Subject: Tracked firefighting robot for industrial brigades

Hello,

We are a small firm that builds fire equipment to order, mostly one machine per customer. Refineries and tunnel operators keep asking for a tracked, radio-controlled firefighting robot that carries a water monitor where crews can't go. We expect to sell 60 a year. Each should cost us no more than 45,000 euros to build, and we can't pay for large tooling.

It drags two DN80 hoses to the fire, with size 80 snap couplings to GB 12514.3. Count on 2 kN of drag from each. It should throw 80 l/s at 12 bar, aimed anywhere from level to 75° up and 75° to either side, as a jet or as a spray. When things go wrong, the operator must be able to leave the hoses behind and drive it home. If it dies, we must be able to tow it out.

It has to pass a 1,000 mm doorway. Our transport bay takes 2,100 mm of length and 1,600 mm of height, and the tail lift 850 kg. On site it meets 25° ramps, 180 mm steps and rubble, and should keep up with a walking crew at 1.2 m/s.

A job lasts up to four hours, most of it standing still. The stations have chargers for 48 V batteries, and the robot should charge without being opened.

The operator needs a view all round, by day and through smoke, and gas readings. The robot stands close to burning tanks, so it must keep itself cool while its hoses are charged, even with the jet shut or the power gone. It gets soaked: IP65. Flammable gas may be present, so we need protection for zone 1, IIB T4.

Please send us a design that we can build with ordinary local suppliers.

Regards

The designer's answer:

**What tries to lift the bow**

1. *Load cases.* At 12 bar water leaves at 49 m/s, so 80 l/s push back with 80 × 49 = 3.9 kN. The hoses pull 4 kN at about 440 mm height. Towing on locked tracks, with 7.7 kN on the wheels and a friction of 0.76, takes 5.9 kN. Pipework is designed for 16 bar.

2. *Weight goes forward.* The robot rears about its last road wheels, 390 mm behind the monitor. The wheels carry 0.96, 1.0 and 1.9 kN a side from the front, so 2 × (0.96 × 0.725 + 1.0 × 0.41) = 2.2 kN m hold the bow down. The battery therefore lies behind the bow. In the stern, 650 mm further back, its two 20 kg modules alone would cost 255 N m. The 30 mm bow plate and 20 mm skid plate add 32 kg where it helps, and take the knocks. That alone would leave 1.76 kN m, no more than the hoses' pull takes. So an 80 mm steel weight is welded under the skid plate, within the tracks' outline: its 52 kg add 0.51 × 0.86 = 0.44 kN m. The rear lid and hose manifold are aluminium.

3. *Pressure follows elevation.* A level jet at 12 bar needs 3.9 × 0.782 = 3.05 kN m. Even a centred weight would give only 7.7 × 0.362 = 2.8. At 30° up, the jet's downward push leaves 1.43 kN m, two thirds of what we have. So full pressure is allowed from 30° up, and 5.7 bar when level. Two pressure sensors bar lower aiming. On slopes, or while hauling hoses, the computer lowers these limits, so that the jet takes no more than two thirds of what is then left.

**Two drives in a hull 510 mm wide inside**

4. *Motors lie lengthwise.* The doorway sets the width, and the tracks take 150 mm each. Two 290 mm motors in line need 580 mm before any gearbox. Right-angle 35:1 reducers solve that. A 3 kW motor gives 9.5 N m × 35, about 310 N m after losses. At the sprocket's 137.5 mm radius that is 2.25 kN a side; 29:1 would give 1.9, less than the drag of one hose. The controllers hold the peak to 520 N m, or 3.8 kN, which the idler's springs withstand. With the same friction of 0.76, turning on the spot takes 0.76 × 7.7 × 0.725 / (4 × 0.752) = 1.4 kN a side.

5. *The sprocket has its own bearings.* Peak pull and two runs of track at 0.59 kN make 5.0 kN. From the bearings' pressure centres, that puts 5.0 × 89/30 = 15 kN on the outer 30210 taper bearing, which is rated about 75 kN. The 45 mm shaft sees 31 MPa in torsion at its keyways. The reducer is rated 650 N m.

6. *Sprung arms, and an idler that gives.* Each side has three sprung road wheels. The front one shares a rocker with the idler, whose axle stands 235 mm high, above a 180 mm step. Caged disc springs, preloaded to 2 × 3.1 kN, hold the idler against the peak pull and yield to a jammed stone. Idler and front wheel discs are steel, the rest aluminium.

**A jet that doesn't turn its own monitor**

7. *The waterway loops back to the centre line.* The jet's line then crosses both axes. At 30° up, a nozzle only 50 mm off centre would twist the slew axis with 3.9 × cos 30° × 50 = 169 N m, more than the 135 N m that its drive is rated to turn. The price is a cast loop.

8. *One swivel, used twice.* A 6 N m motor, 53:1 worm and 43% efficiency give 135 N m at 6°/s. Elevation lifts an estimated 15 kg at 250 mm, 37 N m, plus seal friction. Slew has seal friction and the turret's overhang on slopes. The worm's 4.9° lead is below the 6.4° friction angle behind those 43%, so it should hold without a brake; under vibration that is to be tested. Recoil puts 3.9 kN × 230/50 = 18 kN on each bearing of the slew swivel, and water pressure pushes endways with 9.4; the static equivalent stays at 18, against a rating of 41.5. At rated torque the worm presses endways on its bearing with 135/66.5 = 2.0 kN, and at the 190 N m peak with 2.9. Both are over half the static rating of a deep groove 6003, 3.25, and its light series may take only a quarter as thrust. So the worms run in angular contact 7003 bearings of the same size, with spacers turned to length until no end play is left; their life is to be tested.

9. *Jet or spray by a sliding sleeve.* The fixed baffle leaves 1,880 mm² at the throat, which passes 80 l/s at a discharge coefficient of 0.87. A 1,500 N actuator slides the sleeve 30 mm. Whether that forms both jet and spray is to be tested.

**Letting go of the hoses**

10. *A latch pulled across each plug.* Pressure and drag load the latch with 7.6 + 2 = 9.6 kN. With the pump stopped and 1 bar left, 2.6 kN remain. Friction of 0.38 on two faces resists with 2.0 kN, and the screw jack pulls 2.5. A check valve closes each inlet.

**Seeing, cooling and stopping**

11. *Cameras stand on a mast behind the monitor,* 1,200 mm up. One tube holds a visible camera, the other a thermal one. Pan runs endlessly through a slip ring: 3 N m × 3 gives about 8 N m at 40°/s. Tilt has a 40:1 worm and 12 N m. The tubes sit on the ends of the tilt shaft, so both drives mainly work against seals and slopes.

12. *The sprayer is fed ahead of the main valve* through a solenoid valve that is open without power. With the jet shut it still spreads a bell of water, about 500 mm out at roof height.

13. *Wiring.* Stop button and key switch open the contactor, and the brakes close. A stern socket lifts them for towing. The track motors' leads stay inside the hull. Monitor cables run in conduit with slack for slewing, camera cables inside the mast. One type of driver board serves hull, monitor and mast.

**Making 60 a year without large tooling**

- Hull, arms, lids and covers: laser-cut or sawn plate, bent or welded as needed. Arm bores are finished in one set-up.
- Hubs, axles, discs, spindles and nozzle: turned.
- Elbows, loop and Y-piece: sand cast, one core each.
- Swivel housings: investment cast; seats are finished after welding, which would distort them.
- Tyres: moulded. Springs: coiled.
- Bought: tracks, motors, reducers, bearings, dampers, battery modules, valves, electronics, cameras.

**Assembly and service**

1. Weld and coat the hull; fit pivot pins and drives.
2. Lower the closed battery box through the middle opening, slide it forward and screw it down from below.
3. Fit trays, wiring and lids, then pipework.
4. Fit rollers, arms, dampers, sprockets and outer beams; lever the tracks on.
5. Fit tail, mast bridge, flanks, deck and front plate.
6. Bolt on the bench-built monitor, then nozzle and camera head.

The main fuses open from the stern, the 24 V fuses under a hatch with four screws. Changing the battery or a drive means lifting off monitor, covers, mast, tail and pipework. I accept that because the battery charges in place.

**Check against the brief**

- Doorway: met, 907 mm over the wheel caps.
- Transport bay: met, about 1,885 mm long with the nozzle lowered, and 1,393 high at the worst camera tilt.
- Mass: to be weighed. The wheel loads add up to 787 kg. That leaves 63 kg for purging and feet, and each kilogram of feet needs 0.39/0.86 = 0.45 more at the bow.
- 80 l/s at 12 bar: missed below 30° elevation. Above it, flow and inlet losses are to be tested. Below it, feet let down at the stern must add 7.7 × 0.39 = 3.0 kN m, and come up without power for towing; their drive, mounting and sideways spread are to be worked out.
- Aim: range met, ±90° and −10 to 90°; the worms' bearings are to be tested.
- Hose drag: to be tested. The drives pull 2 × 2.25 = 4.5 kN continuously, against 4 kN plus rolling drag. Whether rolling drag stays within the 0.5 kN left over is to be measured. The hoses lift the bow with 4 kN × 0.44 = 1.76 kN m, which leaves 0.44 of the 2.2 that hold it down. The computer eases the pull if the bow rises.
- Couplings: met, G3 threads take the size 80 half. Hose release and towing: to be tested.
- Speed: 1.23 m/s at the motors' 3,000 rpm, to be tested under load on a low battery.
- 25° ramp: 3.25 kN plus rolling drag, without hoses. With its centre of gravity an estimated 410 mm high it rears at 35°. To be tested, as are the 180 mm step and rubble. With both hoses the ramp is missed: 3.25 + 4 = 7.25 kN exceeds the grip of 0.76 × 7.7 × cos 25° = 5.3, and their 1.76 kN m the 0.66 that then holds the bow down. The buyer must say whether hoses have to go up ramps; if so, another way to haul them, such as a winch, is to be worked out.
- Four hours: 5.4 kWh allow 1.34 kW on average; to be tested. Charging through a side socket: open until the buyer tells us whether the stations' 48 V chargers give the 58.4 V that this battery needs.
- All-round view: provided, but straight ahead by day only by the driving camera in the bow. With the monitor forward, the spray head stands 160 mm right of centre and up to 1,256 mm high, in front of the visible camera at 150 and 1,200; it must move aside before release. Gas readings: provided; smoke to be tested.
- Cooling: missed at the stern, which ends 780 mm behind the monitor, where the sprayer's bell may not reach, and at the cameras, 1,200 mm up, since the bell falls at 45° from about 1,210; elsewhere to be tested. The stern needs a second spray head, fed alike and high enough to wet the cameras; its place beside beacon and antennas, its hose and its valve are to be worked out. IP65: to be tested.
- Zone 1: missed so far. Many outside units are flameproof or encapsulated, but the gasketed hull holds a contactor and motors and is not a proven flameproof enclosure. It needs a test house before any claim. The hull must be purged and kept under pressure, with a warning in time to drive home and the battery isolated once pressure is lost, and uncertified outside units replaced. Where the purge air comes from, and which units to take, is to be worked out.
- Cost and tooling: not costed. Laser-cut plate, simple castings and repeated swivels, wheels and boards serve both. Quotes from local suppliers must show whether they can make it all within 45,000 euros.

The model that follows still lacks the stern feet, the second spray head, a place for the first one clear of the visible camera, and the purging and certified units for zone 1, and they hold up its release.

design.py (build123d, millimetres) builds the pieces and their assembly, and ends with product, the parts list, where each made piece names the folder of its shop programs. Its other words: bodies: what moves as one, the first standing still; joins: how the copies of a body hold; joints: a tree, each at 0 in the pose drawn; stops: copies that meet at the end of a range; loops: pins that close a linkage; couples: gears, screws, belts and cables; springs: their two ends; cables: drawn only; order: each copy with the way it comes from, and how far; show: about six seconds of the product at work; bends: pressed aside as the other moves; yearly: how many are made in a year; spec: the ratings, loads, sizes and flows of such a product; drives: what moves each axis; tools: tool points with their payload. Part 1 of 6:

FILE: design.py
"""Tracked firefighting robot. +x is its left, -y its front; the origin lies on the floor under the monitor's riser."""

from collections import defaultdict, namedtuple
from contextlib import contextmanager
from functools import cache
from math import acos, atan, atan2, cos, degrees, dist, pi, radians, sin, sqrt, tan

from build123d import *


# Metric threads: pitch and clearance hole
PITCH = {3: 0.5, 4: 0.7, 5: 0.8, 6: 1, 8: 1.25, 10: 1.5, 12: 1.75, 16: 2}
CLEAR = {3: 3.4, 4: 4.5, 5: 5.5, 6: 6.6, 8: 9, 10: 11, 12: 13.5, 16: 17.5}
GLAND_D, GLAND_PITCH = 20, 1.5  # every cable entry is M20 x 1.5
RUNNING, WELD_PLAY, GEAR_PLAY, KEY_PLAY = 0.04, 0.3, 0.1, 0.06  # taken off a shaft that runs in a bush; round a tube that is welded in; between teeth; in a hub's keyway
K5 = 0.012  # interference of a shaft in a small ball bearing, ISO 286 k5
EDGE_BREAK = 0.3  # on cut edges that a hand meets
TIGHT, LEAD_IN, BOND = 0.02, 0.5, 0.3  # interference of a bearing's or bush's seat; chamfer of a bore; room for sealant round a lamp or sensor

# Hull
HULL_X, HULL_FRONT, HULL_REAR = 265, -518, 780
HULL_FLOOR, HULL_RIM = 173, 428
BOW_Z, BOW_Y = 308, -345  # the sloping skid plate runs between this height and this place on the floor
STERN_Y, STERN_Z = 700, 230
SIDE_T, TUB_T, TUB_R, FRAME_T, BULKHEAD_T = 10, 8, 12, 12, 6
BOW_T, SKID_T = 30, 20  # the bow rams doors and rides over rubble; with the battery it offsets the drives in the stern
WEIGHT_T, WEIGHT_W, WEIGHT_R, WEIGHT_GAP = 80, 500, 15, 12  # 52 kg under the skid plate hold the bow down while the robot hauls its hoses
INNER_X, FLOOR_TOP, HULL_TOP = HULL_X - SIDE_T, HULL_FLOOR + TUB_T, HULL_RIM + FRAME_T
LIDS = {"front": (-505, -235, 3), "middle": (-230, 180, 4), "rear": (185, 770, 5)}  # from y, to y, screws along a side
LID_T, LID_LAP, LID_EDGE, GASKET_T, GASKET_SQUEEZE = 10, 30, 14, 2, 0.3
LID_Z = HULL_TOP + GASKET_T - GASKET_SQUEEZE
LID_TOP = LID_Z + LID_T
LID_CORNER, STOP_ENTRY, CHARGE_ENTRY = (50, 73), (205, 520), (-205, 520)  # the front lid's cut corners; the glands of the stop circuit and the charging lead
BULKHEAD_Y, SIDE_WAY_X, BATTERY_WAYS_X, CABLE_WAY_Z, CABLE_WAY_D = 182, 236, (-170, 0), 397, 24
LUG_X, LUG_Y, LUG_Z, LUG_R, LUG_T, SHACKLE_PIN = 175, -548, 368, 25, 25, 16
STERN_LUG_Y, STERN_LUG_Z, BRAKE_SOCKET = HULL_REAR + HULL_FRONT - LUG_Y, 275, (-115, 372)  # a dead robot is towed out backward, its brakes fed from outside
FUSE_Z, FUSE_BOX, FUSE_FLANGE, FUSE_HOLES, FUSE_COVER_HOLES = 328, (130, 100, 45), (170, 130, 8), (150, 110), (114, 84)  # the fuse box opens outward through the stern
FUSE_PORTS = [(0, -8), (0, 34), (22, 34), (-22, 34), (44, 34), (-44, 34)]  # battery, contactor, its signals, minus, charger, converter
VENTS, VENT_STEM = [(-180, -182), (180, -182)], 15.4  # the battery box breathes through the middle lid, past the hull's air
LID_SOCKETS = {"radio": (-190, -425), "cameras": (-145, -425), "junction": (-100, -425), "intercom": (-190, -375), "mast": (-145, -375), "computer": (-100, -375),
               "gas": (190, -425), "sprayer": (145, -425), "board": (100, -425), "left latch": (190, -375), "right latch": (145, -375), "supply": (100, -375)}
LID_SOCKET_DEPTH, LID_PLUG_H = 16, 24

# Running gear. Places are (y, z); u runs outward from a track's middle plane.
TRACK_X, TRACK_W, TRACK_LINKS, BAND_T, TREAD_H, CORD = 376, 150, 42, 14, 19, 5  # rubber track 150 x 72 x 42
WHEEL_D, ROLLER_D, TYRE_W, WHEEL_RIM, ROLLER_RIM = 154, 100, 26, 140, 88
ARM_T, ARM_HEAD_R, AXLE_D, AXLE_COLLAR = 25, 42, 30, 33
ROCKER_PIVOT, ROCKER_WHEEL, ROCKER_IDLER, ROCKER_EAR = (-280, 264), (-55, -154), (-183, -29), (-38, 54)  # the last three from the pivot
ARM_PIVOTS, ARM_WHEEL, ARM_EAR, ARM_SCREW = [(-78, 260), (332, 260)], (58, -150), (109, -70), (77, -84)
ROLLERS = [(3, 431), (283, 431)]
ROCKER_LEAN, ARM_LEANS = 16, (74, 80)  # slope of the dampers: the front one passes under the track's horns, the rear one before the sprocket
DISC_U, DISC_W, DISH, RIM_T, HUB_D, HUB_FACE_U = 37, 27, 8, 5, 78, 66
BEARING_U, WHEEL_BEARING, CAP_PCD, CAP_T = 41, (25, 52, 20.6), 64, 4  # double-row bearing 3205
PIN_D, PIN_COLLAR, PIN_SPIGOT, PIVOT_BUSH = 30, 80, 40, (30, 38, 20, 46, 4)  # bush: bore, outside, length, flange, its thickness
PIVOT_HUB_D, PIVOT_HUB_U, PIVOT_FLANGE, PIVOT_FLANGE_T, PIVOT_PCD, PIVOT_CAP_T = 50, -30, 82, 10, 70, 6
FORK_W, FORK_L, RECOIL, TAKE_UP = 26, 20, 6, 6  # the idler's travel back and forth; each is 10 of track, and the rear arm's bump frees 6
TENSION_Y, TENSION_U, TENSION_BAR, TENSION_SCREW, CAGE_D = -50, 25, (18, 25), 160, 13
RECOIL_SPRING, RECOIL_FREE, RECOIL_SEAT, RECOIL_SEAT_D = (20, 10.2, 93.5), 101, 12.5, 21  # two stacks, caged at 3.1 kN each, stand firm up to the sprocket's peak pull of 3.8 kN
TAKE_UP_SPRING, TAKE_UP_FREE, TAKE_UP_SEAT = (20, 10.4, 60), 76, 10  # 60 N/mm hold the track at 590 N (4 of sag), and still at 370 N with the idler right forward
NUTS, THIN_NUT_H = {10: (16, 8.4), 12: (18, 10.8)}, 5  # across flats, height
DAMPER_L, EYE_D, EYE_W, SEAT_Z, SEAT_T, SPRING_L, BRACKET_BAR = 182, 12, 16, 29, 8, 123, 40
Damper = namedtuple("Damper", "tube rod piston buffer spring_bore seat droop bump squeeze")  # diameters, the stroke each way, and what the bump stop takes of it
DAMPERS = {"Front": Damper(20, 10, 15, 18, 24, 34, 0, 16, 8), "Rear": Damper(28, 12, 20, 25, 34, 50, 9, 39, 11)}
Coil = namedtuple("Coil", "damper wire coils free")
COILS = {"Front": Coil("Front", 5, 11, 128), "Soft": Coil("Rear", 6, 8, 141), "Stiff": Coil("Rear", 8, 7, 135.5)}  # the weight as drawn: 0.96, 1 and 1.9 kN under the wheels, from the front
EYE_NECK, EYE_STUD = (15, 20), (10, 11)  # the eye is screwed on after spring and seat
SPRING_SPIGOT, SPRING_PLAY = 8, 0.6  # a spigot on each seat centres the spring
BUFFER_L = 24  # a bump stop on each damper's rod cushions the stroke's end, and still clears the spring when it bulges
BEAM_X, BEAM_T, BEAM_Y, BEAM_Z, BEAM_H = 422, 12, (-150, 402), 323.5, 55
TIE_BARS, TIE_BAR, TIE_HOLES = (-128, 134, 383), (30, 55), (16, 22)
ROLLER_BAR, ROLLER_HOLES, POST_SCREWS = (50, 30), (34, 18), (-14, 14)

# Track drive. z runs outward from the hull's side.
SPROCKET, SPROCKET_TEETH, SPROCKET_ROOT, SPROCKET_TIP, SPROCKET_T, SPROCKET_PCD, SPROCKET_BORE = (650, 272), 12, 132.5, 150, 20, 100, 70
SHAFT_D, SHAFT_KEY, TAPER_BEARING = 45, (14, 9, 56), (50, 90, 21.75)  # key DIN 6885, taper roller bearing 30210
CUPS_Z, SHIM_T, HOUSING_L, HOUSING_FLANGE, HOUSING_PCD, HOUSING_SPIGOT = (2, 72), 1, 88, 170, 146, 110
HUB_Z, HUB_END, KEYS_Z, SHAFT_KEY_DEPTH, HUB_KEYWAY = 90, 170, (-55, 128), 5.5, SHAFT_D / 2 + 3.8
SPROCKET_Z = TRACK_X - HULL_X - SPROCKET_T / 2
MOTOR_Z, MOTOR_FACE, MOTOR_SIZE, MOTOR_L, MOTOR_PCD, DRIVE_RATIO = -170, 110, 130, 290, 145, 35

# Battery and electronics
BOX_Y, BOX_W, BOX_L, BOX_H, BOX_T, BOX_R, BOX_RIM, BOX_RIM_T = -172, 440, 316, 224, 6, 8, 13, 8
MODULE, MODULE_GAP = (356, 140, 214), 4  # eight cells of 130 x 37 x 200, with end plates, protection board and case
MODULE_FOOT, MODULE_HOLES, POLE_D, POLE_L = (406, 100, 6.5), (384, 72), 18, 24
POLE_X, POLES_Z = 193, {"minus": 110, "plus": 150, "signal": 190}  # the terminals stand on a module's ends, in line with the box's glands
BOX_FEET = [(x, y) for x in (-192, 192) for y in (-132, 0, 132)]
BOX_SCREWS = [(x, s * (BOX_L - BOX_RIM) / 2) for x in (-140, 0, 140) for s in (-1, 1)] + [(s * (BOX_W - BOX_RIM) / 2, 0) for s in (-1, 1)]
TRAY_W, TRAY_L, TRAY_T, TRAYS, LEDGE = 440, {"front": 136, "rear": 250}, 6, {"front": (-405, 317), "rear": (385, 359)}, (55, 140, 10)
TRAY_SCREW_X, LEDGE_HOLES = 210, (-54, 0, 54)
UNITS = {"Motor controller": (110, 190, 50), "Contactor": (60, 80, 55), "Computer": (150, 120, 45), "Radio": (100, 150, 35),
         "Converter": (150, 124, 50), "Zener barrier": (25, 100, 50), "Gas detector": (90, 110, 60), "Intercom": (90, 110, 55), "Junction box": (120, 74, 35)}
CONVERTER_COVER, CONVERTER_HOLES = (96, 90, 6), (84, 78)  # over the 24 V fuses
TOP_SOCKETS = {"Computer": [(x, y) for y in (-24, 24) for x in (-54, -18, 18, 54)] + [(0, 0)], "Radio": [(-30, 40), (0, 40), (30, 40), (0, -40)],
               "Converter": [(x, y) for x in (-62, 62) for y in (-30, 0, 30)], "Zener barrier": [(0, -20), (0, 20)], "Gas detector": [(0, 0)], "Intercom": [(0, 0)],
               "Junction box": [(x, y) for x in (-45, -27, -9, 9, 27, 45) for y in (11, -11)]}
END_SOCKETS = {"Motor controller": [(x, -1) for x in (-45, -27, -9, 9, 27, 45)] + [(x, 1) for x in (-45, -27, 27, 45)], "Contactor": [(-9, -1), (9, -1), (-18, 1), (0, 1), (18, 1)]}
PORT_D, PORT_H, MOTOR_PORT_R, PHASE_PITCH, PHASE_STUD, BRAKE_D, BRAKE_PORT_Z = 14, 2, 28, 22, 14, 120, 231
ON_TRAYS = {"front": [("Computer", -115, 0), ("Zener barrier", 0, 0)],
            "rear": [("Motor controller", -125, 0), ("Motor controller", 125, 0), ("Contactor", 0, 60)]}
ON_LIDS = {"front": [("Junction box", 0, -414), ("Converter", 0, -312)], "middle": [("Gas detector", 165, -105), ("Intercom", -165, -105), ("Radio", -178, 60)], "rear": []}
BOARD, BOARD_T, BOARD_HOLES, STANDOFF_H, TRAY_BOARD = (100, 80), 1.6, (90, 70), 8, (115, 0)
BOARD_INLET, BOARD_OUTLETS = (0, -29), [(x, 20) for x in (-32, 0, 32)]

# Covers
SHEET_T, SHEET_R = 2, 2
SHELL_X, SHELL_FRONT, SHELL_REAR, SHELL_BOTTOM = HULL_X + SHEET_T, HULL_FRONT - SHEET_T, 598, 402
STEP_Z, CREASE_Z, SHOULDER_Z, ROOF_Z, ROOF_R, TUMBLE, SEAM = 448, 497, 572, 700, 10, 14, 0.5
CORNER_X, CORNER_Y, SHOULDER_Y, SHOULDER_SLOPE, COWL_Y = 215, -445, -270, 0.2, 245
NOTCH_Y, NOTCH_Z = 362, (543, 632)
SLOTS, SLOT_Y, SLOT_PITCH, SLOT_Z, SLOT = 14, -279, 30.3, 535, (52, 3.5)
SHELL_SCREWS, ROOF_SCREWS = [(-360, 418), (100, 418), (420, 418)], [(120, 275), (120, 570)]
DECK_X, DECK_Z, DECK_KINK, DECK_SLOPE, DECK_NOSE, DECK_BACK, BACK_Z, RAIL_T = 207, 610, -255, 0.25, -529, 240, 689, 5
DECK_SEAM, DECK_SCREWS = -173, [(-480, 541), (-303, 581), (-120, 590), (78, 590)]  # what lies before the seam is a hatch
CONDUIT_WAY, CONDUIT_SLOT, CONDUIT_D = (114, 34), (64, 34), 16
HUMP_X, HUMP_R, HUMP_FOOT = 138, 48, 526
PLATE_X, PLATE_Z, PLATE_T, PLATE_TOP, CARRIER_T = 200, (426, 523), 5, 618, 15
LENS_Z, LENS_D, LENS_RECESS, LAMP_D, LAMPS = 570, 56, 12, 30, [(-84, 571), (84, 571), (-133, 490), (133, 490)]
RADAR_Z, RADAR, SONAR_D, SONARS, CORNER_SONAR_Z = 488, (130, 52), 19, [(-183, 490), (183, 490)], 490
CARRIER_SCREWS, PLATE_SCREWS = [(-66, 600), (66, 600), (-99, 490), (99, 490)], [(-128, 434), (128, 434)]
TAIL = [(600, 688), (675, 655), (742, 570), (HULL_REAR + SHEET_T, 460), (HULL_REAR + SHEET_T, 400)]
TAIL_SCREWS, GROMMET_D, TAIL_CABLE_Z = [(x, 414) for x in (-220, -100, 100, 220)], 20, 634
SWITCH_Z, STOP_Y, KEY_Y, SWITCH_HOLE = 587, 402, 462, 22.3

# Pipework, for DN80 hoses
RISER_D, RISER_WALL, RISER_TOP, RISER_CAP_T, RISER_FOOT, RISER_FOOT_T, RISER_PCD = 170, 5, 646, 26, 240, 10, 205
PILOT_L, PILOT_SEAL, PILOT_BORE, BASE_D, BASE_FLATS, BASE_T, BASE_PCD = 20, 10, 82, 162, 148, 14, 138  # the monitor stands on a piloted flange with eight M10
SHROUD_TOP, SHROUD_LAP = 740, 18  # two half shells carry the riser's line on over the flange
MAIN_VALVE_Y, MAIN_VALVE_L, MAIN_VALVE_BODY, MAIN_VALVE_BORE = 375, 116, (140, 50), 100  # butterfly valve DN100 with grooved ends, under the mast
VALVE_DRIVE, VALVE_DRIVE_X, VALVE_STEM_D, GAUGE_L, GAUGE_BOSS = (115, 92, 112), -176, 16, 45, (32, 20)
VALVE_STAY, VALVE_STAY_X, VALVE_STAY_HOLES = (38, 36, 80, 4), -211, 18  # width, foot, height and thickness of the angle under the actuator
PIPE_D, PIPE_WALL, PIPE_Z, PIPE_Y = 114.3, 6, 548, (50, 795)  # DN100 pipe, schedule 40
PIPE_SEAT, PIPE_GROOVE = 15.9, (110.1, 9.5)  # gasket seat and cut groove for DN100, AWWA C606
CLAMP_RING, CLAMP_GASKET, CLAMP_EAR, CLAMP_BOLT_X, CLAMP_GAP = (148, 36), (136, 26), (216, 22, 30), 90, 1  # the grooved couplings
NIPPLE_L, NIPPLE_BAND, TAP_Z, TAP_FLAT, TAP_TURN = 100, (136, 44), 62, 65, 225  # sprayer and supply sensor are tapped before the valve, above any silt
SPRAY_VALVE, SPRAY_COIL, SPRAY_OUTLET_Z = (34, 34, 50), (36, 44), 32
SADDLE_Y, SADDLE_T, SADDLE_SCREWS = 700, 6, [(-85, 668), (85, 668)]
DROOP, SPLAY, TRUNK_L, BRANCH_L, BRANCH_D, CAST_WALL = 17, 35, 55, 150, 104, 6
SOCKET_S, SOCKET_L, SOCKET_D, SOCKET_THREAD, PLUG_D, PLUG_S, TAIL_END, BLEED_S = 320, 90, 135, 100, 90, 350, 461, 244  # s runs along a branch
COUPLING_S, COUPLING_THREAD, COUPLING_PITCH, COUPLING_THREAD_L = 415, 87.88, 2.309, 16  # G3, ISO 228, for the brigade's coupling half
SOCKET_THREAD_L, VALVE_L, LATCH_S, LATCH_TRAVEL = 19, 50, 388, 8
BOLT_W, BOLT_T, BOLT_L, BOLT_RAMP, LATCH_FLAT, LATCH_BLOCK, LATCH_SCREWS = 25, 12, 23.5, 7, 63.5, (44, 38, 12), (30, 26)  # the latch holds 9.6 kN of pressure and drag
JACK_Z, JACK_MOTOR_END, JACK_TURNS = 38, -110, 2  # the latch's screw jack: height of its worm, end of its motor, turns a millimetre

# Monitor swivels. z runs from the housing's shoulder toward its cover.
SLEW_Z, ELEVATION_X, ELEVATION_Y, ELEVATION_Z, ELEVATION = 846, -185, -230, 782, 60
WATERWAY_D, WATERWAY_TOP, WATERWAY_BORE, TOP_BEND, LOOP_BEND, OUTLET_BEND, OUTLET_L = 110, 975, 86, 95, 65, 68, 72
NECK_L, SWIVEL_L, SWIVEL_D, SWIVEL_RING, COVER_T, COVER_PCD, SPINDLE_END = 14, 90, 152, 166, 10, 153, 110
SWIVEL_BEARING, SWIVEL_BEARINGS_Z = (100, 140, 20), (17, 67)
SPINDLE_TIP, SEAL_Z, WEEP_Z, SWIVEL_KEY = -3, 4, 14, (8, 7, 20)  # what passes the water seal leaves by a weep hole before the bearings
WORM_X, WORM_Z, BARREL_D, BARREL_L, BARREL_PCD, NIPPLE_Z = 81, 52, 60, 76, 51, 60
WORM_MODULE, WHEEL_TEETH, WORM_D, WORM_L, WHEEL_W, BACKLASH = 2.5, 53, 29, 40, 22, 0.15  # 90 MPa at the root and 1,400 on the flanks at 135 N m
WHEEL_HUB, WHEEL_LAND, WHEEL_BORE, WHEEL_KEYWAY, SWIVEL_KEY_DEPTH = (113, 26), (108, 30), 100.1, 53.3, 4
WORM_BEARING, WORM_BEARING_Z, TANG = (17, 35, 10), 42, 6  # angular contact ball bearing 7003
WORM_SEAL, WORM_CAP_T = (16, 28, 7), 9
KNOB_D, KNOB_Z, KNOB_L, KNOB_BORE, KNOB_SCREW_Z = 90, -130, 43, 16, 38
SEAT_DEPTH = 4  # drilled seat for the knob's set screw
CASE, CASE_WALL, CASE_L, CASE_ENTRY_Z, MOTOR_PLATE_T, MOTOR_LENGTH = 80, 4, 186, 168, 12, 135
TERMINAL, TERMINAL_PAD, TERMINAL_Z, TERMINAL_HOLES, FITTING_L = (70, 120, 20), (54, 84, 4), 122, (54, 104), 40
RATING_PLATE = (40, 56, 0.8)
SPRAYER_X, GAUGE_X, BOSS_D, BOSS_Z = -160, -88, 40, 1044
SPRAY_FOOT_H, SPRAY_FOOT_D, SPRAY_INLET_Z, SPRAY_FLAT = 96, 44, 36, 17
SPRAY_CAP_Z, SPRAY_CAP_D, SPRAY_CAP_H, SPRAY_SEAT, SPRAY_THREAD_L, SPRAY_HOLES = 72, 54, 44, 18, 14, 8
CONTROL_BOX, CONTROL_BOX_AT, BOX_PLATE_T, BOX_HOLES = (165, 208, 110), (-68, 951), 8, (110, 130)  # width, height, depth; centre (x, z)

# Nozzle. w runs along the jet from the elevation axis.
NUT_W, NUT_D, NOZZLE_THREAD, SPIDER_W, SPIDER_T, SPIDER_ARM, CLAMP_W, CLAMP_T = 80, 122, 105, 98, 12, 12, 116, 12
BARREL_OD, GUIDE_D, THROAT_D, THROAT_W, SLEEVE_W, MOUTH_W, MOUTH_D, SLEEVE_TRAVEL = 104, 92, 76, 325, 204, 400, 154, 30
SLEEVE_HEAD_W, GUIDE_RINGS_W, GUIDE_RING = 285, (208, 310), (9.5, 2.5)  # on PTFE rings 102 apart the sleeve would cock only at a friction of 0.58
SPIDER_D, STEM_SPIGOT = 102, (18, 6)  # spider, stem and baffle centre each other
NUT_NOTCHES, NUT_NOTCH_R, NUT_NOTCH_DEPTH = 4, 6, 2.5  # for a hook spanner
ACTUATOR_TURN, ROD_R, ROD_W, ACTUATOR_MOTOR, ACTUATOR_SCREWS = 16, 88, 312, (75, -59), [(88, 0), (75, -59)]
GEARBOX_T, GEARBOX_SEAMS, GEARBOX_SCREWS = 46, (10, 24, 36), [(49, -80), (95, -89), (103, -30), (109, 16), (68, 21)]

# Camera mast
MAST_Y, BRIDGE_X, BRIDGE_T, BRIDGE_Y, SHELF_Y = 455, 150, 5, (258, 590), 772
BRIDGE_TOP, BRIDGE_FEET = ROOF_Z - SHEET_T, [(x, y) for x in (-174, 174) for y in (284, 550)]
BEACON_Y, BEACON_PCD, BEACON_ENTRY_Y, ANTENNA_Y, ANTENNAS = 662, 70, 637, 750, [(-55, 590), (87, 590), (137, 390)]  # (x, length)
PEDESTAL_D, PEDESTAL_WALL, PEDESTAL_TOP, MAST_FLANGE, MAST_PCD, FLANGE_T, FOOT_HOLES = 170, 4, 905, 205, 186, 10, (110, 76)
PAN_FLOOR_T, PAN_BODY_D, PAN_BORE, PAN_BODY_TOP, PAN_RING, PAN_RING_PCD, PAN_FLOOR_PCD = 6, 152, 130, 995, 170, 160, 141
PAN_BEARING, PAN_BEARINGS_Z, PAN_GEAR_Z, PAN_TEETH, PAN_PINION_TEETH = (25, 52, 15), (948, 981), 922, 72, 24  # sealed bearings 6205; module 1
PAN_CENTRES, SMALL_MOTOR_PCD, SLIP_RING_PCD = (PAN_TEETH + PAN_PINION_TEETH) / 2, 28, 35
PAN_SEAL, PAN_SCREW_Z, SLIP_RING_L, HOME_R, HOME_L = (32, 52, 7), 16.5, 50, 27.5, 30  # the home sensor sees a hole in the pan gear
SMALL_GEAR_W, PAN_HUB, PAN_GEAR_BORE, PINION_HUB, MOTOR_BORE = 10, [(42, 13), (33, 3)], 25.06, (18, 8), 8.02
COLUMN_D, COLUMN_WALL, COLUMN_Z, COLUMN_SPIGOT, COLUMN_SCREW, COLUMN_SEAL = 130, 4, (1015, 1292), 19, 5, 15
COLUMN_SEAT, COLUMN_MOUTH, COLUMN_LEAD = 124, (125.2, 9), 2.5  # the O-rings pass the screw holes in a wider mouth, and a cone leads them into a bored seat
PAN, TILT, TILT_Z, TILT_SHAFT_D, TILT_BUSH, TILT_BOSS_D, TILT_BOSS_X = 8, 6, 1200, 18, (18, 24, 18, 30, 3), 44, (55, 80)
TILT_MODULE, TILT_TEETH, TILT_WORM_D, TILT_CENTRES, SHELF_Z, POST_R = 1.5, 40, 17.6, 39, 1164, 48
TILT_HUB, TILT_WORM_L, TILT_SHAFT_BORE, TILT_SEAT, SHELF_T = (32, 12), 24, 10, 1.5, 4
TILT_WORM_END = (13.4, 2)  # both ends of the thread are chamfered to under its root, so that it runs out blunt
THRUST_D, THRUST_T, THRUST_LIFT, THRUST_X = 13, 4, 5, 23  # a bronze fork takes the tilt worm's thrust off its motor
WINDOW_GASKET, WINDOW_SQUEEZE = 1, 0.2
CAMERA_X, CAMERA_D, CAMERA_WALL, CAMERA_Z, CAMERA_CAP_T = 150, 114.3, 4, (-156, 134), 10
CAP_SEAT, CAP_SPIGOT, CAP_SCREW, CAP_SEAL, BOSS_SEAL_X, BOSS_GROOVE = 107, 16, 5.5, 12.4, 96, (21.2, 2.7)  # the caps slide in on O-rings, and four screws clock each
WINDOW_D, WINDOW_T, WINDOW_PCD, RING_T, WIPER_R, HOOD_R, HOOD_T, HOOD_POSTS = 58, 6, 68, 2, 45, 63, 1.2, (-70, 70)


# ---------------------------------------------------------------- drawing aids
BASE = (Align.CENTER, Align.CENTER, Align.MIN)
CUT = Mode.SUBTRACT


def plane(origin, z=(0, 0, 1), x=None):
    return Plane(origin, x_dir=x or ((0, 1, 0) if abs(Vector(z).normalized().X) > 0.9 else (1, 0, 0)), z_dir=z)


def level(z, way=1):
    return plane((0, 0, z), (0, 0, way))


def polar(r, angle, centre=(0, 0)):
    return centre[0] + r * cos(radians(angle)), centre[1] + r * sin(radians(angle))


def circle(d, count, start=0, centre=(0, 0)):
    return [polar(d / 2, start + 360 * k / count, centre) for k in range(count)]


def grid(size, centre=(0, 0)):
    return [(centre[0] + i * size[0] / 2, centre[1] + j * size[1] / 2) for i in (-1, 1) for j in (-1, 1)]


def plus(a, b):
    return a[0] + b[0], a[1] + b[1]


def both_sides(half):
    """An outline that is symmetric about x = 0, from its right half."""
    return half + [(-p[0], *p[1:]) for p in reversed(half)]


def outline(corners):
    """A face through corners (x, y) or (x, y, radius)."""
    spots, runs = [Vector(*c[:2]) for c in corners], []
    for k, c in enumerate(corners):
        a, b = (spots[k - 1] - spots[k]).normalized(), (spots[(k + 1) % len(spots)] - spots[k]).normalized()
        half, r = radians(a.get_angle(b)) / 2, c[2] if len(c) > 2 else 0
        runs.append([spots[k] + a * (r / tan(half)), spots[k] + (a + b).normalized() * (r / sin(half) - r), spots[k] + b * (r / tan(half))] if r else [spots[k]])
    edges = []
    for run, after in zip(runs, runs[1:] + runs[:1]):
        edges += [Edge.make_three_point_arc(*run)] if len(run) > 1 else []
        edges += [Edge.make_line(run[-1], after[0])] if (run[-1] - after[0]).length > 1e-5 else []
    face = Face(Wire(edges))
    return face if face.normal_at().Z > 0 else -face


def belt(wheels):
    """Straights and arcs round wheels (x, y, r), listed anticlockwise; a negative r is a hollow. Gives (wheel, angle in, angle out, next tangent point)."""
    pairs = list(zip(wheels, wheels[1:] + wheels[:1]))
    normals = [degrees(atan2(b[1] - a[1], b[0] - a[0]) - acos((a[2] - b[2]) / dist(a[:2], b[:2]))) for a, b in pairs]
    return [(a, normals[k - 1], normals[k - 1] + ((normals[k] - normals[k - 1]) % 360 - 360 * (a[2] < 0)), polar(b[2], normals[k], b)) for k, (a, b) in enumerate(pairs)]


def wrapped(wheels):
    """The face inside such a belt."""
    edges = []
    for wheel, start, end, onward in belt(wheels):
        arc = [polar(wheel[2], a, wheel) for a in (start, (start + end) / 2, end)]
        edges += [Edge.make_three_point_arc(*arc), Edge.make_line(arc[-1], onward)]
    return Face(Wire(edges))


def turned(outside, inside=(), z=0, edge=0.5):
    """Half section of a turned piece. Rows (d, length) or (d, d at the end, length) run up from z; outer corners are chamfered, but not at grooves."""
    def run(rows):
        spots, at = [], z
        for *d, length in rows:
            spots += [(d[0] / 2, at), (d[-1] / 2, at := at + length)]
        return spots
    outer = run(outside)
    loop = outer + (run(inside) or [(0, z), (0, outer[-1][1])])[::-1]
    loop = [Vector(*p) for k, p in enumerate(loop) if dist(p, loop[k - 1]) > 1e-6]
    sides = lambda k: (loop[k] - loop[k - 1], loop[(k + 1) % len(loop)] - loop[k])
    bend = lambda k: sides(k % len(loop))[0].normalized().cross(sides(k % len(loop))[1].normalized()).Z
    corners = []
    for k, p in enumerate(loop):
        a, b = sides(k)
        groove = bend(k + 1) < -0.99 and bend(k + 2) < -0.99 or bend(k - 1) < -0.99 and bend(k - 2) < -0.99
        if bend(k) > 0.999 and p.X > 0 and min(a.length, b.length) > 2.9 * edge > 0 and not groove:
            corners += [p - a.normalized() * edge, p + b.normalized() * edge]
        elif abs(bend(k)) > 1e-6:
            corners.append(p)
    return Face(Wire.make_polygon([(p.X, 0, p.Y) for p in corners]))


def drill(face, spots, d, depth, sink=0):
    """Holes into the piece being built, against the normal of the plane; sink is a countersink's diameter."""
    with Locations([face.location * Pos(*p) for p in spots]):
        Cylinder(d / 2, depth, align=(Align.CENTER, Align.CENTER, Align.MAX), mode=CUT)
        if sink:
            Cone(d / 2, sink / 2, (sink - d) / 2, align=(Align.CENTER, Align.CENTER, Align.MAX), mode=CUT)


def tap(face, spots, d, depth, pitch=None):
    """Blind tapped holes, with the tap drill's run-out and point."""
    pitch = pitch or PITCH[d]
    core = d - pitch
    hole = Solid.revolve(turned([(0, core, 0.3 * core), (core, 2 * pitch), (d, depth)], z=-depth - 2 * pitch - 0.3 * core, edge=0), 360, Axis.Z)
    add([hole.moved(face.location * Pos(*p)) for p in spots], mode=CUT)


def hub_bore(d, low, high):
    """The room of a bore with a lead-in at each end."""
    mouth = d + 2 * LEAD_IN
    return Solid.revolve(turned([(mouth, d, LEAD_IN), (d, high - low - 2 * LEAD_IN), (d, mouth, LEAD_IN)], z=low, edge=0), 360, Axis.Z)


def set_screw_hole(hub, z, d):
    drill(plane((hub / 2, 0, z), (1, 0, 0)), [(0, 0)], d, hub / 2)


def blind_hole(face, d, depth):
    """A drilled hole with the drill's point."""
    add(Solid.revolve(turned([(0, d, 0.3 * d), (d, depth)], z=-depth - 0.3 * d, edge=0), 360, Axis.Z).moved(face.location), mode=CUT)


def screw_seat(face, d, depth):
    """A drilled seat for the tip of a set screw of size d."""
    blind_hole(face, d + 0.2, depth)


def seated(face, d, depth, length):
    """Where the top of a set screw lies whose tip bears on that seat's cone."""
    return face.offset(length - depth - 0.06 * (d + 1) + 0.02).location


def radial(d, z, count=3, start=90):
    return [plane((*polar(d / 2, a), z), (*polar(1, a), 0), (0, 0, 1)) for a in (start + 360 * k / count for k in range(count))]


def folded(t, *facets):
    """Bent sheet. Each facet is (bend radius, corners of the outer skin in space, anticlockwise from outside; a fourth number rounds a corner).
    It is bent from the first facet before it with which it shares an edge."""
    loops = [[Vector(*c[:3]) for c in corners] for _, corners in facets]
    normals = [sum((a.cross(b) for a, b in zip(p, p[1:] + p[:1])), Vector()).normalized() for p in loops]
    planes = [Plane(p[0], z_dir=n) for p, n in zip(loops, normals)]
    faces = [pl.location * outline([(*tuple(pl.to_local_coords(v))[:2], *c[3:]) for v, c in zip(p, corners)]) for pl, p, (_, corners) in zip(planes, loops, facets)]
    solids = []
    for i, (r, _) in list(enumerate(facets))[1:]:
        j, m, k = next((j, m, k) for j in range(i) for m in range(len(loops[j])) for k in range(len(loops[i]))
                       if (loops[j][m - 1] - loops[i][k]).length + (loops[j][m] - loops[i][k - 1]).length < 1e-4)
        a, b, angle = loops[j][m - 1], loops[j][m], normals[j].get_angle(normals[i])
        along = (b - a).normalized()
        skin = r + t if normals[j].cross(normals[i]).dot(along) > 0 else -r
        back, span = abs(skin) * tan(radians(angle / 2)), [0, (b - a).length]
        for n, inward, ends in ((j, normals[j].cross(along), (loops[j][m - 2], loops[j][(m + 1) % len(loops[j])])),
                                (i, along.cross(normals[i]), (loops[i][(k + 1) % len(loops[i])], loops[i][k - 2]))):
            reach = []
            for corner, beyond, way in zip((a, b), ends, (-1, 1)):
                rise, run = (beyond - corner).dot(inward), (beyond - corner).dot(along) * way
                reach.append(back * run / rise if rise > back / 2 else t)  # a flange that ends inside the blank gets a relief
            lo, hi = a - along * (max(reach[0], 0)), b + along * (max(reach[1], 0))
            faces[n] -= Face(Wire.make_polygon([lo, hi, hi + inward * back, lo + inward * back]))
            span = [max(span[0], -reach[0]), min(span[1], (b - a).length + reach[1])]
        start = a + normals[j].cross(along) * back
        p, q = start + along * span[0], start + along * span[1]
        solids.append(Solid.revolve(Face(Wire.make_polygon([p, q, q - normals[j] * t, p - normals[j] * t])), angle, Axis(start - normals[j] * skin, along * skin)))
    solids += [Solid.extrude(f.face(), n * -t) for f, n in zip(faces, normals)]
    return solids[0].fuse(*solids[1:], tol=1e-4).clean()


def gear_blank(module, teeth, helix=0):
    return module * (teeth / cos(radians(helix)) + 2)


def gear(module, teeth, helix=0):
    """Involute teeth of 20 degrees, the first on +x."""
    r = gear_blank(module, teeth, helix) / 2 - module
    base, tip, root = r * cos(radians(20)), r + module, r - 1.25 * module
    involute = lambda x: tan(acos(min(base / x, 1))) - acos(min(base / x, 1))
    half = lambda x: degrees(pi / 2 / teeth - GEAR_PLAY / 2 / r + involute(r) - involute(x))
    edges, step = [], 360 / teeth
    for k in range(teeth):
        flank = lambda way, at=k * step: [polar(x, at + way * half(x)) for x in (root, r - 0.2 * module, tip)]
        up, down, after = flank(-1), flank(1)[::-1], flank(-1, (k + 1) * step)[0]
        edges += [Edge.make_three_point_arc(*p) for p in (up, (up[-1], polar(tip, k * step), down[0]), down, (down[-1], polar(root, (k + 0.5) * step), after))]
    return Face(Wire(edges))


def lead_angle(module, worm_d):
    return degrees(atan(module / worm_d))


def worm_wheel_rim(module, teeth, worm_d, width):
    """Right-handed teeth at the worm's lead angle, about z = 0."""
    helix = lead_angle(module, worm_d)
    twist, face = degrees(width * tan(radians(helix)) / (module * teeth)), gear(module, teeth, helix)
    return Solid.make_loft([(Pos(0, 0, way * width / 2) * Rot(0, 0, way * twist) * face).outer_wire() for way in (-1, 1)], ruled=True)


def worm_gap(module):
    """Depth of a worm's groove under its pitch line, and the groove's width at the bottom."""
    return 1.25 * module, round(pi * module / 2 + BACKLASH - 2.5 * module * tan(radians(20)), 2)


def cut_worm(module, d, length):
    """Cuts a right-handed single-start groove, which passes +x at z = 0, into the piece being built."""
    lead, (depth, tip) = pi * module, worm_gap(module)
    root, top = d / 2 - depth, d / 2 + module + 0.3
    wide = tip / 2 + (top - root) * tan(radians(20))
    section = Face(Wire.make_polygon([(root, 0, -tip / 2), (top, 0, -wide), (top, 0, wide), (root, 0, tip / 2)]))
    turn = Solid.sweep(section, Wire([Edge.make_helix(lead, lead, d / 2)]), is_frenet=True)
    turns = int((length / 2 + wide) / lead) + 1
    for k in range(-turns, turns):
        add(turn.moved(Pos(0, 0, k * lead)), mode=CUT)


def bent_rod(d, corners, bend):
    with BuildPart() as rod:
        with BuildLine() as path:
            FilletPolyline(*corners, radius=bend)
        with BuildSketch(Plane(path.wire() @ 0, z_dir=path.wire() % 0, x_dir=(0, 0, 1))):
            Circle(d / 2)
        sweep()
    return rod.part


def round_piece(outside, inside=(), z=0, edge=0.5):
    with BuildPart() as piece:
        revolve(turned(outside, inside, z, edge), Axis.Z)
    return piece.part


def flange(d, bore, t, *rings):
    """A round plate; rings are (places, hole diameter)."""
    with BuildPart() as plate:
        with BuildSketch():
            Circle(d / 2)
            for spots, hole in ([([(0, 0)], bore)] if bore else []) + list(rings):
                with Locations(spots):
                    Circle(hole / 2, mode=CUT)
        extrude(amount=t)
    return plate.part


# ---------------------------------------------------------------- hull
HULL_LINE = [(HULL_FRONT, HULL_RIM), (HULL_FRONT, BOW_Z), (BOW_Y, HULL_FLOOR), (STERN_Y, HULL_FLOOR), (HULL_REAR, STERN_Z), (HULL_REAR, HULL_RIM)]
BOW_SLOPE = atan2(BOW_Z - HULL_FLOOR, BOW_Y - HULL_FRONT)
PIVOTS = [ROCKER_PIVOT, *ARM_PIVOTS]
RISER_SCREWS = both_sides([polar(RISER_PCD / 2, 45 - 37.5 * k) for k in range(4)])  # none under the main pipe or the pressure sensor
VALVE_STAY_Y = MAIN_VALVE_Y + VALVE_DRIVE[2] / 2
VALVE_STAY_FEET, VALVE_STAY_SCREWS = ([(VALVE_STAY_X + s * VALVE_STAY_HOLES / 2, end - 11) for s in (-1, 1)] for end in (VALVE_STAY_Y + VALVE_STAY[1], LID_TOP + VALVE_STAY[2]))
STERN, BELLY = plane((0, HULL_REAR, 0), (0, 1, 0), (-1, 0, 0)), plane((0, BOX_Y, HULL_FLOOR), (0, 0, -1))


def lid_screws(lid):
    front, rear, count = LIDS[lid]
    x, ends, (cut_x, cut_y) = INNER_X - LID_EDGE, (front + LID_EDGE, rear - LID_EDGE), LID_CORNER if lid == "front" else (0, 0)
    half = [(x, ends[0] + cut_y + (ends[1] - ends[0] - cut_y) * k / (count - 1)) for k in range(count)] + [(x / 3, y) for y in ends]
    return both_sides(half + [(x - cut_x, ends[0])] * bool(cut_x))


def lid_outline(lid, inset=0):
    front, rear, _ = LIDS[lid]
    x, y, half = INNER_X - inset, front + inset, atan2(*LID_CORNER) / 2
    corners = [(INNER_X - LID_CORNER[0] - inset * tan(pi / 4 - half), y), (x, front + LID_CORNER[1] + inset * tan(half))] if lid == "front" else [(x, y)]
    return outline(both_sides([(*p, 12) for p in corners + [(x, rear - inset)]]))


def sockets(name):
    """The planes of a unit's sockets, those on top first."""
    _, l, h = UNITS[name]
    return ([plane((x, y, h + PORT_H)) for x, y in TOP_SOCKETS.get(name, [])]
            + [plane((x, end * (l / 2 - 12 + PORT_H), CABLE_WAY_Z - TRAYS["rear"][1] - TRAY_T), (0, end, 0)) for x, end in END_SOCKETS.get(name, [])])


def lid_entries(lid):
    return {"front": list(LID_SOCKETS.values()), "middle": VENTS, "rear": [STOP_ENTRY, CHARGE_ENTRY]}[lid]


def unit_screws(unit, x=0, y=0):
    return [(x, y + s * (UNITS[unit][1] / 2 - 6)) for s in (-1, 1)]


def make_bow_plate():
    with BuildPart() as plate:
        Box(BOW_T, HULL_RIM - BOW_Z, 2 * INNER_X)
    return plate.part


def make_skid_plate():
    """Its upper edge is bevelled to lie under the bow plate; at the floor the weld fills a vee."""
    length = dist(*HULL_LINE[1:3])
    with BuildPart() as plate:
        Box(2 * INNER_X, SKID_T, length, align=(Align.CENTER, Align.MIN, Align.MIN))
        split(bisect_by=plane((0, 0, length), (0, cos(BOW_SLOPE), sin(BOW_SLOPE))), keep=Keep.BOTTOM)
    return plate.part


def make_bow_weight():
    """It lies under the skid plate, within the tracks' outline, and leaves room for the weld at the floor."""
    t, start = WEIGHT_T, BOW_Y - WEIGHT_GAP
    with BuildPart() as weight:
        extrude(outline([(start, HULL_FLOOR), (start, HULL_FLOOR + WEIGHT_GAP * tan(BOW_SLOPE)), HULL_LINE[1],
                         (HULL_FRONT - t * sin(BOW_SLOPE), BOW_Z - t * cos(BOW_SLOPE), WEIGHT_R), (BOW_Y - t / sin(BOW_SLOPE), HULL_FLOOR, WEIGHT_R)]), WEIGHT_W / 2, both=True)
    return weight.part


def make_hull_tub():
    line = [(BOW_Y + TUB_T * tan(BOW_SLOPE), HULL_FLOOR), *HULL_LINE[3:]]
    with BuildPart() as tub:
        add(folded(TUB_T, *[(TUB_R, [(INNER_X, *a), (-INNER_X, *a), (-INNER_X, *b), (INNER_X, *b)]) for a, b in zip(line, line[1:])]))
        drill(BELLY, BOX_FEET, CLEAR[6], TUB_T, sink=13.5)
        drill(plane((0, HULL_REAR - TUB_T, 0), (0, -1, 0)), TAIL_SCREWS, 5, TUB_T)
        drill(STERN, grid(FUSE_HOLES, (0, FUSE_Z)), 6, TUB_T)
        drill(STERN, [BRAKE_SOCKET], SWITCH_HOLE, TUB_T)
        with BuildSketch(STERN):
            with Locations((0, FUSE_Z)):
                RectangleRounded(FUSE_BOX[0] + 1, FUSE_BOX[1] + 1, 8)
        extrude(amount=-TUB_T, mode=CUT)
    return tub.part


def make_hull_side():
    with BuildPart() as side:
        with BuildSketch():
            relief = [(HULL_FRONT + SHEET_R, HULL_RIM), (HULL_FRONT + SHEET_R, SHELL_BOTTOM), (HULL_FRONT, SHELL_BOTTOM - 6)]  # clears the flank's bend
            add(outline([*relief, *HULL_LINE[1:3], *[(*p, TUB_R + TUB_T) for p in HULL_LINE[3:-1]], HULL_LINE[-1]]))
        extrude(amount=SIDE_T)
        top = level(SIDE_T)
        drill(top, PIVOTS, PIN_SPIGOT + 0.3, SIDE_T)
        drill(top, [SPROCKET], HOUSING_SPIGOT + 0.3, SIDE_T)
        drill(top, circle(HOUSING_PCD, 6, 0, SPROCKET), CLEAR[10], SIDE_T)
        drill(top, SHELL_SCREWS, 5, SIDE_T)
    return side.part


def make_top_frame():
    with BuildPart() as frame:
        with BuildSketch():
            add(outline(both_sides([(HULL_X, HULL_FRONT, 3), (HULL_X, HULL_REAR, 3)])))
            for lid in LIDS:
                add(lid_outline(lid, LID_LAP), mode=CUT)
        extrude(amount=FRAME_T)
        drill(level(FRAME_T), [p for lid in LIDS for p in lid_screws(lid)], 8, FRAME_T)
        tap(plane((0, HULL_FRONT, -HULL_RIM), (0, -1, 0)), PLATE_SCREWS, 5, 11)
    return frame.part


def make_bulkhead():
    with BuildPart() as wall:
        with BuildSketch():
            add(outline(both_sides([(INNER_X - 10, FLOOR_TOP), (INNER_X, FLOOR_TOP + 10), (INNER_X, HULL_RIM - 10), (INNER_X - 10, HULL_RIM)])))
            with Locations([(x, CABLE_WAY_Z) for x in (-SIDE_WAY_X, *BATTERY_WAYS_X, SIDE_WAY_X)]):
                Circle(CABLE_WAY_D / 2, mode=CUT)
        extrude(amount=BULKHEAD_T / 2, both=True)
    return wall.part


def lid_plate(lid, *tapped):
    with BuildPart() as plate:
        extrude(lid_outline(lid), LID_T)
        for spots, d in ((lid_screws(lid), CLEAR[8]), (lid_entries(lid), GLAND_D), *tapped):
            drill(level(LID_T), spots, d, LID_T)
        for unit in ON_LIDS[lid]:
            tap(level(LID_T), unit_screws(*unit), 4, 5.5)
    return plate.part


def make_front_lid():
    return lid_plate("front")


def make_middle_lid():
    return lid_plate("middle", (RISER_SCREWS, 10))


def make_rear_lid():  # aluminium, to keep the weight forward on a slope
    return lid_plate("rear", (BRIDGE_FEET + SADDLE_SCREWS, 8), (VALVE_STAY_FEET, 6))


def lid_gasket(lid):
    with BuildPart() as gasket:
        extrude(lid_outline(lid) - lid_outline(lid, LID_LAP), GASKET_T)
        drill(level(GASKET_T), lid_screws(lid), CLEAR[8], GASKET_T)
    return gasket.part


def make_front_gasket():
    return lid_gasket("front")


def make_middle_gasket():
    return lid_gasket("middle")


def make_rear_gasket():
    return lid_gasket("rear")


def make_tow_lug():
    with BuildPart() as lug:
        with BuildSketch():
            add(outline([(HULL_FRONT - LUG_Y, -LUG_R), (HULL_FRONT - LUG_Y, LUG_R), (-LUG_R, LUG_R, LUG_R), (-LUG_R, -LUG_R, LUG_R)]))
        extrude(amount=LUG_T / 2, both=True)
        drill(level(LUG_T / 2), [(0, 0)], SHACKLE_PIN + 0.5, LUG_T)
    return lug.part


def cross_bar(section, holes):
    with BuildPart() as bar:
        Box(*section, BEAM_X - HULL_X, align=BASE)
        tap(level(BEAM_X - HULL_X), grid(holes), 6, 15)
    return bar.part


def make_tie_bar():
    return cross_bar(TIE_BAR, TIE_HOLES)


def make_roller_bar():
    with BuildPart() as bar:
        add(cross_bar(ROLLER_BAR, ROLLER_HOLES))
        drill(plane((0, ROLLER_BAR[1] / 2, TRACK_X - HULL_X), (0, 1, 0)), [(x, 0) for x in POST_SCREWS], CLEAR[8], ROLLER_BAR[1])
    return bar.part


def make_roller_post():
    r, foot = ROLLER_BAR[0] / 2, BEAM_Z + ROLLER_BAR[1] / 2 - ROLLERS[0][1]
    with BuildPart() as post:
        with BuildSketch():
            add(outline(both_sides([(r, foot), (r, r, r)])))
            Circle(AXLE_D / 2, mode=CUT)
        extrude(amount=ARM_T / 2, both=True)
        tap(plane((0, foot, 0), (0, -1, 0)), [(x, 0) for x in POST_SCREWS], 8, 17)
    return post.part


def make_damper_bracket():
    """A bar from the hull with two ears; the damper's eye lies at the origin."""
    root, gap, ear, back = HULL_X - TRACK_X, EYE_W / 2 + 0.4, EYE_W / 2 + 12, 20 + BRACKET_BAR
    with BuildPart() as bracket:
        with BuildSketch():
            add(outline([(root, 20), (-ear, 20, 6), (-ear, -14, 2), (-gap, -14), (-gap, 20, 2), (gap, 20, 2), (gap, -14), (ear, -14, 2), (ear, back, 4), (root, back)]))
        extrude(amount=ARM_T / 2, both=True)
        drill(plane((ear, 0, 0), (1, 0, 0)), [(0, 0)], 8.2, ear)
        drill(plane((0, 0, 0), (1, 0, 0)), [(0, 0)], 8, ear)
    return bracket.part


def beam_screws():
    return [p for y in TIE_BARS for p in grid(TIE_HOLES, (y, 0))] + [p for y, _ in ROLLERS for p in grid(ROLLER_HOLES, (y, 0))]


def make_outer_beam():
    with BuildPart() as beam:
        extrude(outline([(y, s * BEAM_H / 2, 2) for y, s in zip(sorted(BEAM_Y * 2), (1, -1, -1, 1))]), BEAM_T)
        drill(level(BEAM_T), beam_screws(), CLEAR[6], BEAM_T, sink=13.5)
    return beam.part


# ---------------------------------------------------------------- suspension and wheels
def arm_bores(wheel, ear):
    top = level(ARM_T / 2)
    drill(top, [(0, 0)], PIVOT_HUB_D, ARM_T)
    drill(top, circle(PIVOT_PCD, 6), 5, ARM_T)
    drill(top, [wheel], AXLE_D, ARM_T)
    drill(top, [ear], EYE_D + 0.1, ARM_T)


def make_trailing_arm():
    with BuildPart() as arm:
        with BuildSketch():
            add(wrapped([(0, 0, ARM_HEAD_R), (*ARM_WHEEL, 27), (108, -118, -22), (*ARM_EAR, 12), (66, -56, -16)]))
        extrude(amount=ARM_T / 2, both=True)
        arm_bores(ARM_WHEEL, ARM_EAR)
        drill(level(ARM_T / 2), [ARM_SCREW], 8, ARM_T)  # its screw takes the strap that holds the arm up while the track is laid on
    return arm.part

def make_rocker():  # arm and idler carrier are one plate
    y, z = ROCKER_IDLER
    with BuildPart() as rocker:
        with BuildSketch():
            add(wrapped([(0, 0, ARM_HEAD_R), (-13, 53, -12), (*ROCKER_EAR, 12), (-78, 36, -22), (y - FORK_L, z + 22, 6), (y - FORK_L, z - 22, 6), (-130, -100, -36), (*ROCKER_WHEEL, 27)]))
            with Locations((y - 0.2, z)):
                SlotCenterToCenter(2 * RECOIL, FORK_W + 0.4, mode=CUT)  # the idler's axle slides here
                Rectangle(2 * FORK_L, FORK_W + 0.4, align=(Align.MAX, Align.CENTER), mode=CUT)
            with Locations((TENSION_Y, z)):
                Rectangle(TENSION_BAR[0] + 0.3, TENSION_BAR[1] + 0.3, mode=CUT)
        extrude(amount=ARM_T / 2, both=True)
        arm_bores(ROCKER_WHEEL, ROCKER_EAR)
        blind_hole(plane((y + TAKE_UP_SEAT, z, 0), (-1, 0, 0)), TAKE_UP_SPRING[0] + 0.5, TAKE_UP_SPRING[2])  # guides the take-up spring
    return rocker.part


def make_tension_bar():
    with BuildPart() as bar:
        Box(*TENSION_BAR, 2 * TENSION_U + 22)
        drill(plane((TENSION_BAR[0] / 2, 0, 0), (1, 0, 0)), [(0, -TENSION_U), (0, TENSION_U)], 10, TENSION_BAR[0])
    return bar.part


def axle(middle):
    """middle: the rows between the bearings. Each end has a bearing seat and a groove for a circlip DIN 471."""
    d, _, width = WHEEL_BEARING
    end = [(d + K5, width), (23.9, 1.3), (d - 0.1, 3.2)]
    return round_piece(end[::-1] + middle + end, z=-BEARING_U - width - 4.5)


def make_wheel_axle():
    return axle([(AXLE_D - 0.5, BEARING_U - ARM_T / 2 - 2), (AXLE_D - 0.5, AXLE_D + 0.04, 2), (AXLE_D + 0.04, ARM_T), (AXLE_COLLAR, BEARING_U - ARM_T / 2)])


def idler_blank():
    collar = (AXLE_COLLAR, BEARING_U - ARM_T / 2 - 0.3)
    return axle([collar, (FORK_W, ARM_T + 0.6), collar])


def make_idler_axle():
    """It slides on the sleeves of two guide bolts; their springs, and the take-up spring between them, bear on spot faces."""
    back, spots = plane((AXLE_COLLAR / 2, 0, 0), (1, 0, 0)), [(0, -TENSION_U), (0, TENSION_U)]
    with BuildPart() as idler:
        add(idler_blank())
        drill(back, spots, RECOIL_SEAT_D, AXLE_COLLAR / 2 - RECOIL_SEAT)
        drill(back, [(0, 0)], RECOIL_SEAT_D, AXLE_COLLAR / 2 - TAKE_UP_SEAT)
        drill(back, spots, CAGE_D + 0.5, AXLE_COLLAR)
    return idler.part


def disc(rim, dish):
    with BuildPart() as wheel:
        revolve(turned([(rim, DISC_W), (HUB_D, HUB_FACE_U - DISC_U - DISC_W)], [(46, BEARING_U - DISC_U), (WHEEL_BEARING[1] - TIGHT, HUB_FACE_U - BEARING_U)], DISC_U), Axis.Z)
        if dish:
            with BuildSketch(level(DISC_U), level(DISC_U + DISC_W - dish)):
                Circle(rim / 2 - RIM_T)
                Circle(HUB_D / 2, mode=CUT)
            extrude(amount=dish, mode=CUT)
        tap(level(HUB_FACE_U), circle(CAP_PCD, 6), 5, 10)
    return wheel.part


def make_wheel_disc():
    return disc(WHEEL_RIM, DISH)


def make_front_disc():
    """Of steel: the idler and the first road wheel take the blows of steps and rubble."""
    return disc(WHEEL_RIM, DISH)


def make_roller_disc():
    return disc(ROLLER_RIM, 0)


def make_wheel_tyre():
    return round_piece([(WHEEL_D, TYRE_W)], [(WHEEL_RIM + 0.1, TYRE_W)], DISC_U + 0.5, edge=1)


def make_roller_tyre():
    return round_piece([(ROLLER_D, TYRE_W)], [(ROLLER_RIM + 0.1, TYRE_W)], DISC_U + 0.5, edge=1)


def make_wheel_cap():
    start = BEARING_U + WHEEL_BEARING[2]
    spigot = HUB_FACE_U - start
    with BuildPart() as cap:
        revolve(turned([(WHEEL_BEARING[1] - 0.1, spigot), (HUB_D - 2, CAP_T), (46, 6), (46, 43, 1.5)], [(42, spigot + 2), (0, CAP_T + 5.5)], start), Axis.Z)
        drill(level(HUB_FACE_U + CAP_T), circle(CAP_PCD, 6), CLEAR[5], CAP_T)
    return cap.part


PIVOT_FACE_U = ARM_T / 2 + PIVOT_FLANGE_T
PIVOT_CLIP_U = PIVOT_FACE_U + PIVOT_BUSH[4] + 0.2


def make_pivot_pin():
    hull, shoulder = HULL_X - TRACK_X, PIVOT_HUB_U - PIVOT_BUSH[4] - 0.1
    with BuildPart() as pin:
        revolve(turned([(PIN_SPIGOT, SIDE_T - 1), (PIN_COLLAR, shoulder - hull), (PIN_D - RUNNING, PIVOT_CLIP_U - shoulder), (28.6, 1.6), (PIN_D - RUNNING, 4)], z=hull - SIDE_T + 1), Axis.Z)
        tap(level(hull - SIDE_T + 1, -1), [(0, 0)], 16, 32)
    return pin.part


def make_pin_washer():
    return round_piece([(60, 6)], [(CLEAR[16], 6)])


def make_pivot_hub():
    with BuildPart() as hub:
        revolve(turned([(PIVOT_HUB_D - 0.04, ARM_T / 2 - PIVOT_HUB_U), (PIVOT_FLANGE, PIVOT_FLANGE_T)], [(PIVOT_BUSH[1] - TIGHT, PIVOT_FACE_U - PIVOT_HUB_U)], PIVOT_HUB_U), Axis.Z)
        drill(level(PIVOT_FACE_U), circle(PIVOT_PCD, 6), CLEAR[5], PIVOT_FLANGE_T)
    return hub.part


def make_pivot_cap():
    with BuildPart() as cap:
        revolve(turned([(PIVOT_FLANGE, PIVOT_CAP_T), (58, 12), (58, 55, 1.5)], [(48, 12), (0, PIVOT_CAP_T + 1.5)], PIVOT_FACE_U), Axis.Z)
        drill(level(PIVOT_FACE_U + PIVOT_CAP_T), circle(PIVOT_PCD, 6), CLEAR[5], PIVOT_CAP_T)
    return cap.part


def damper_top(ear, lean):
    return polar(DAMPER_L, lean, ear)


def damper_line(ear, lean, swing):
    """From the arm's ear to the bracket, with the arm swung."""
    return Vector(damper_top(ear, lean)) - Vector(ear).rotate(Axis.Z, swing)


def arm_swing(ear, lean, pushed):
    """The angle by which an arm turns when its damper is pushed in so far."""
    arm, top = Vector(ear), Vector(damper_top(ear, lean))
    spread = lambda length: degrees(acos((arm.length ** 2 + top.length ** 2 - length ** 2) / (2 * arm.length * top.length)))
    before, after = spread(DAMPER_L), spread(DAMPER_L - pushed)
    return before - after if arm.cross(top).Z > 0 else after - before


def damper_foot(size):
    return SEAT_Z + SPRING_SPIGOT + BUFFER_L - size.squeeze + size.bump


def make_damper_body(size):
    """z runs from the lower pin to the upper eye; the top of the tube is threaded for the spring's seat."""
    foot, chamber = damper_foot(size), size.droop + size.bump + 8
    length = DAMPER_L - EYE_NECK[1] - foot
    return round_piece([(size.tube - 2, length - 22), (size.tube, 22), EYE_STUD], [(size.rod + 0.2, 8), (size.piston + 0.2, chamber), (0, length + EYE_STUD[1] - 8 - chamber)], foot)


def make_damper_eye():
    d, neck = EYE_NECK
    with BuildPart() as eye:
        with Locations((0, 0, -neck)):
            Cylinder(d / 2, neck - EYE_D / 2, align=BASE)
        with Locations(Plane.YZ):
            Cylinder(10, EYE_W)
            Cylinder(EYE_D / 2 + 0.05, EYE_W, mode=CUT)
        drill(level(-neck, -1), [(0, 0)], EYE_STUD[0], EYE_STUD[1] + 1)
    return eye.part


def make_damper_sleeve(gap):
    """Clamped between the bracket's ears or in the rod's fork; the eye or the arm swings on it."""
    length = gap - 0.04
    return round_piece([(EYE_D, length)], [(8.2, length)], -length / 2, edge=0.3)


def make_damper_rod(size):
    half = ARM_T / 2 + 0.3
    with BuildPart() as rod:
        with BuildSketch(Plane.YZ):
            add(outline(both_sides([(11, -11, 11), (11, SEAT_Z - 5)])))
        extrude(amount=half + 7, both=True)
        Box(2 * half, 30, 42, mode=CUT)
        revolve(turned([(size.seat, 5), (size.spring_bore - SPRING_PLAY, SPRING_SPIGOT), (size.rod, damper_foot(size) + 8 + size.droop - SEAT_Z - SPRING_SPIGOT), (size.piston, 8)], z=SEAT_Z - 5, edge=0), Axis.Z)
        drill(plane((half + 7, 0, 0), (1, 0, 0)), [(0, 0)], 8.2, 7)
        drill(plane((-half, 0, 0), (1, 0, 0)), [(0, 0)], 8, 7)
    return rod.part


def make_bump_stop(size):
    return flange(size.buffer, size.rod, BUFFER_L)


def spring_seat(size):
    with BuildPart() as seat:
        revolve(turned([(size.spring_bore - SPRING_PLAY, SPRING_SPIGOT), (size.seat, SEAT_T)], [(size.tube + 0.2, SPRING_SPIGOT), (size.tube, SEAT_T)], -SPRING_SPIGOT), Axis.Z)
        set_screw_hole(size.seat, SEAT_T / 2, 4)
    return seat.part


def make_spring_seat():
    return spring_seat(DAMPERS["Rear"])


def make_front_spring_seat():
    return spring_seat(DAMPERS["Front"])


def coil_d(spring):
    return DAMPERS[spring.damper].spring_bore + 2 * spring.wire


def coil(spring):
    return flange(coil_d(spring), coil_d(spring) - 2 * spring.wire, SPRING_L)


def make_stiff_spring():
    return coil(COILS["Stiff"])


def make_front_spring():
    return coil(COILS["Front"])


def make_soft_spring():
    return coil(COILS["Soft"])
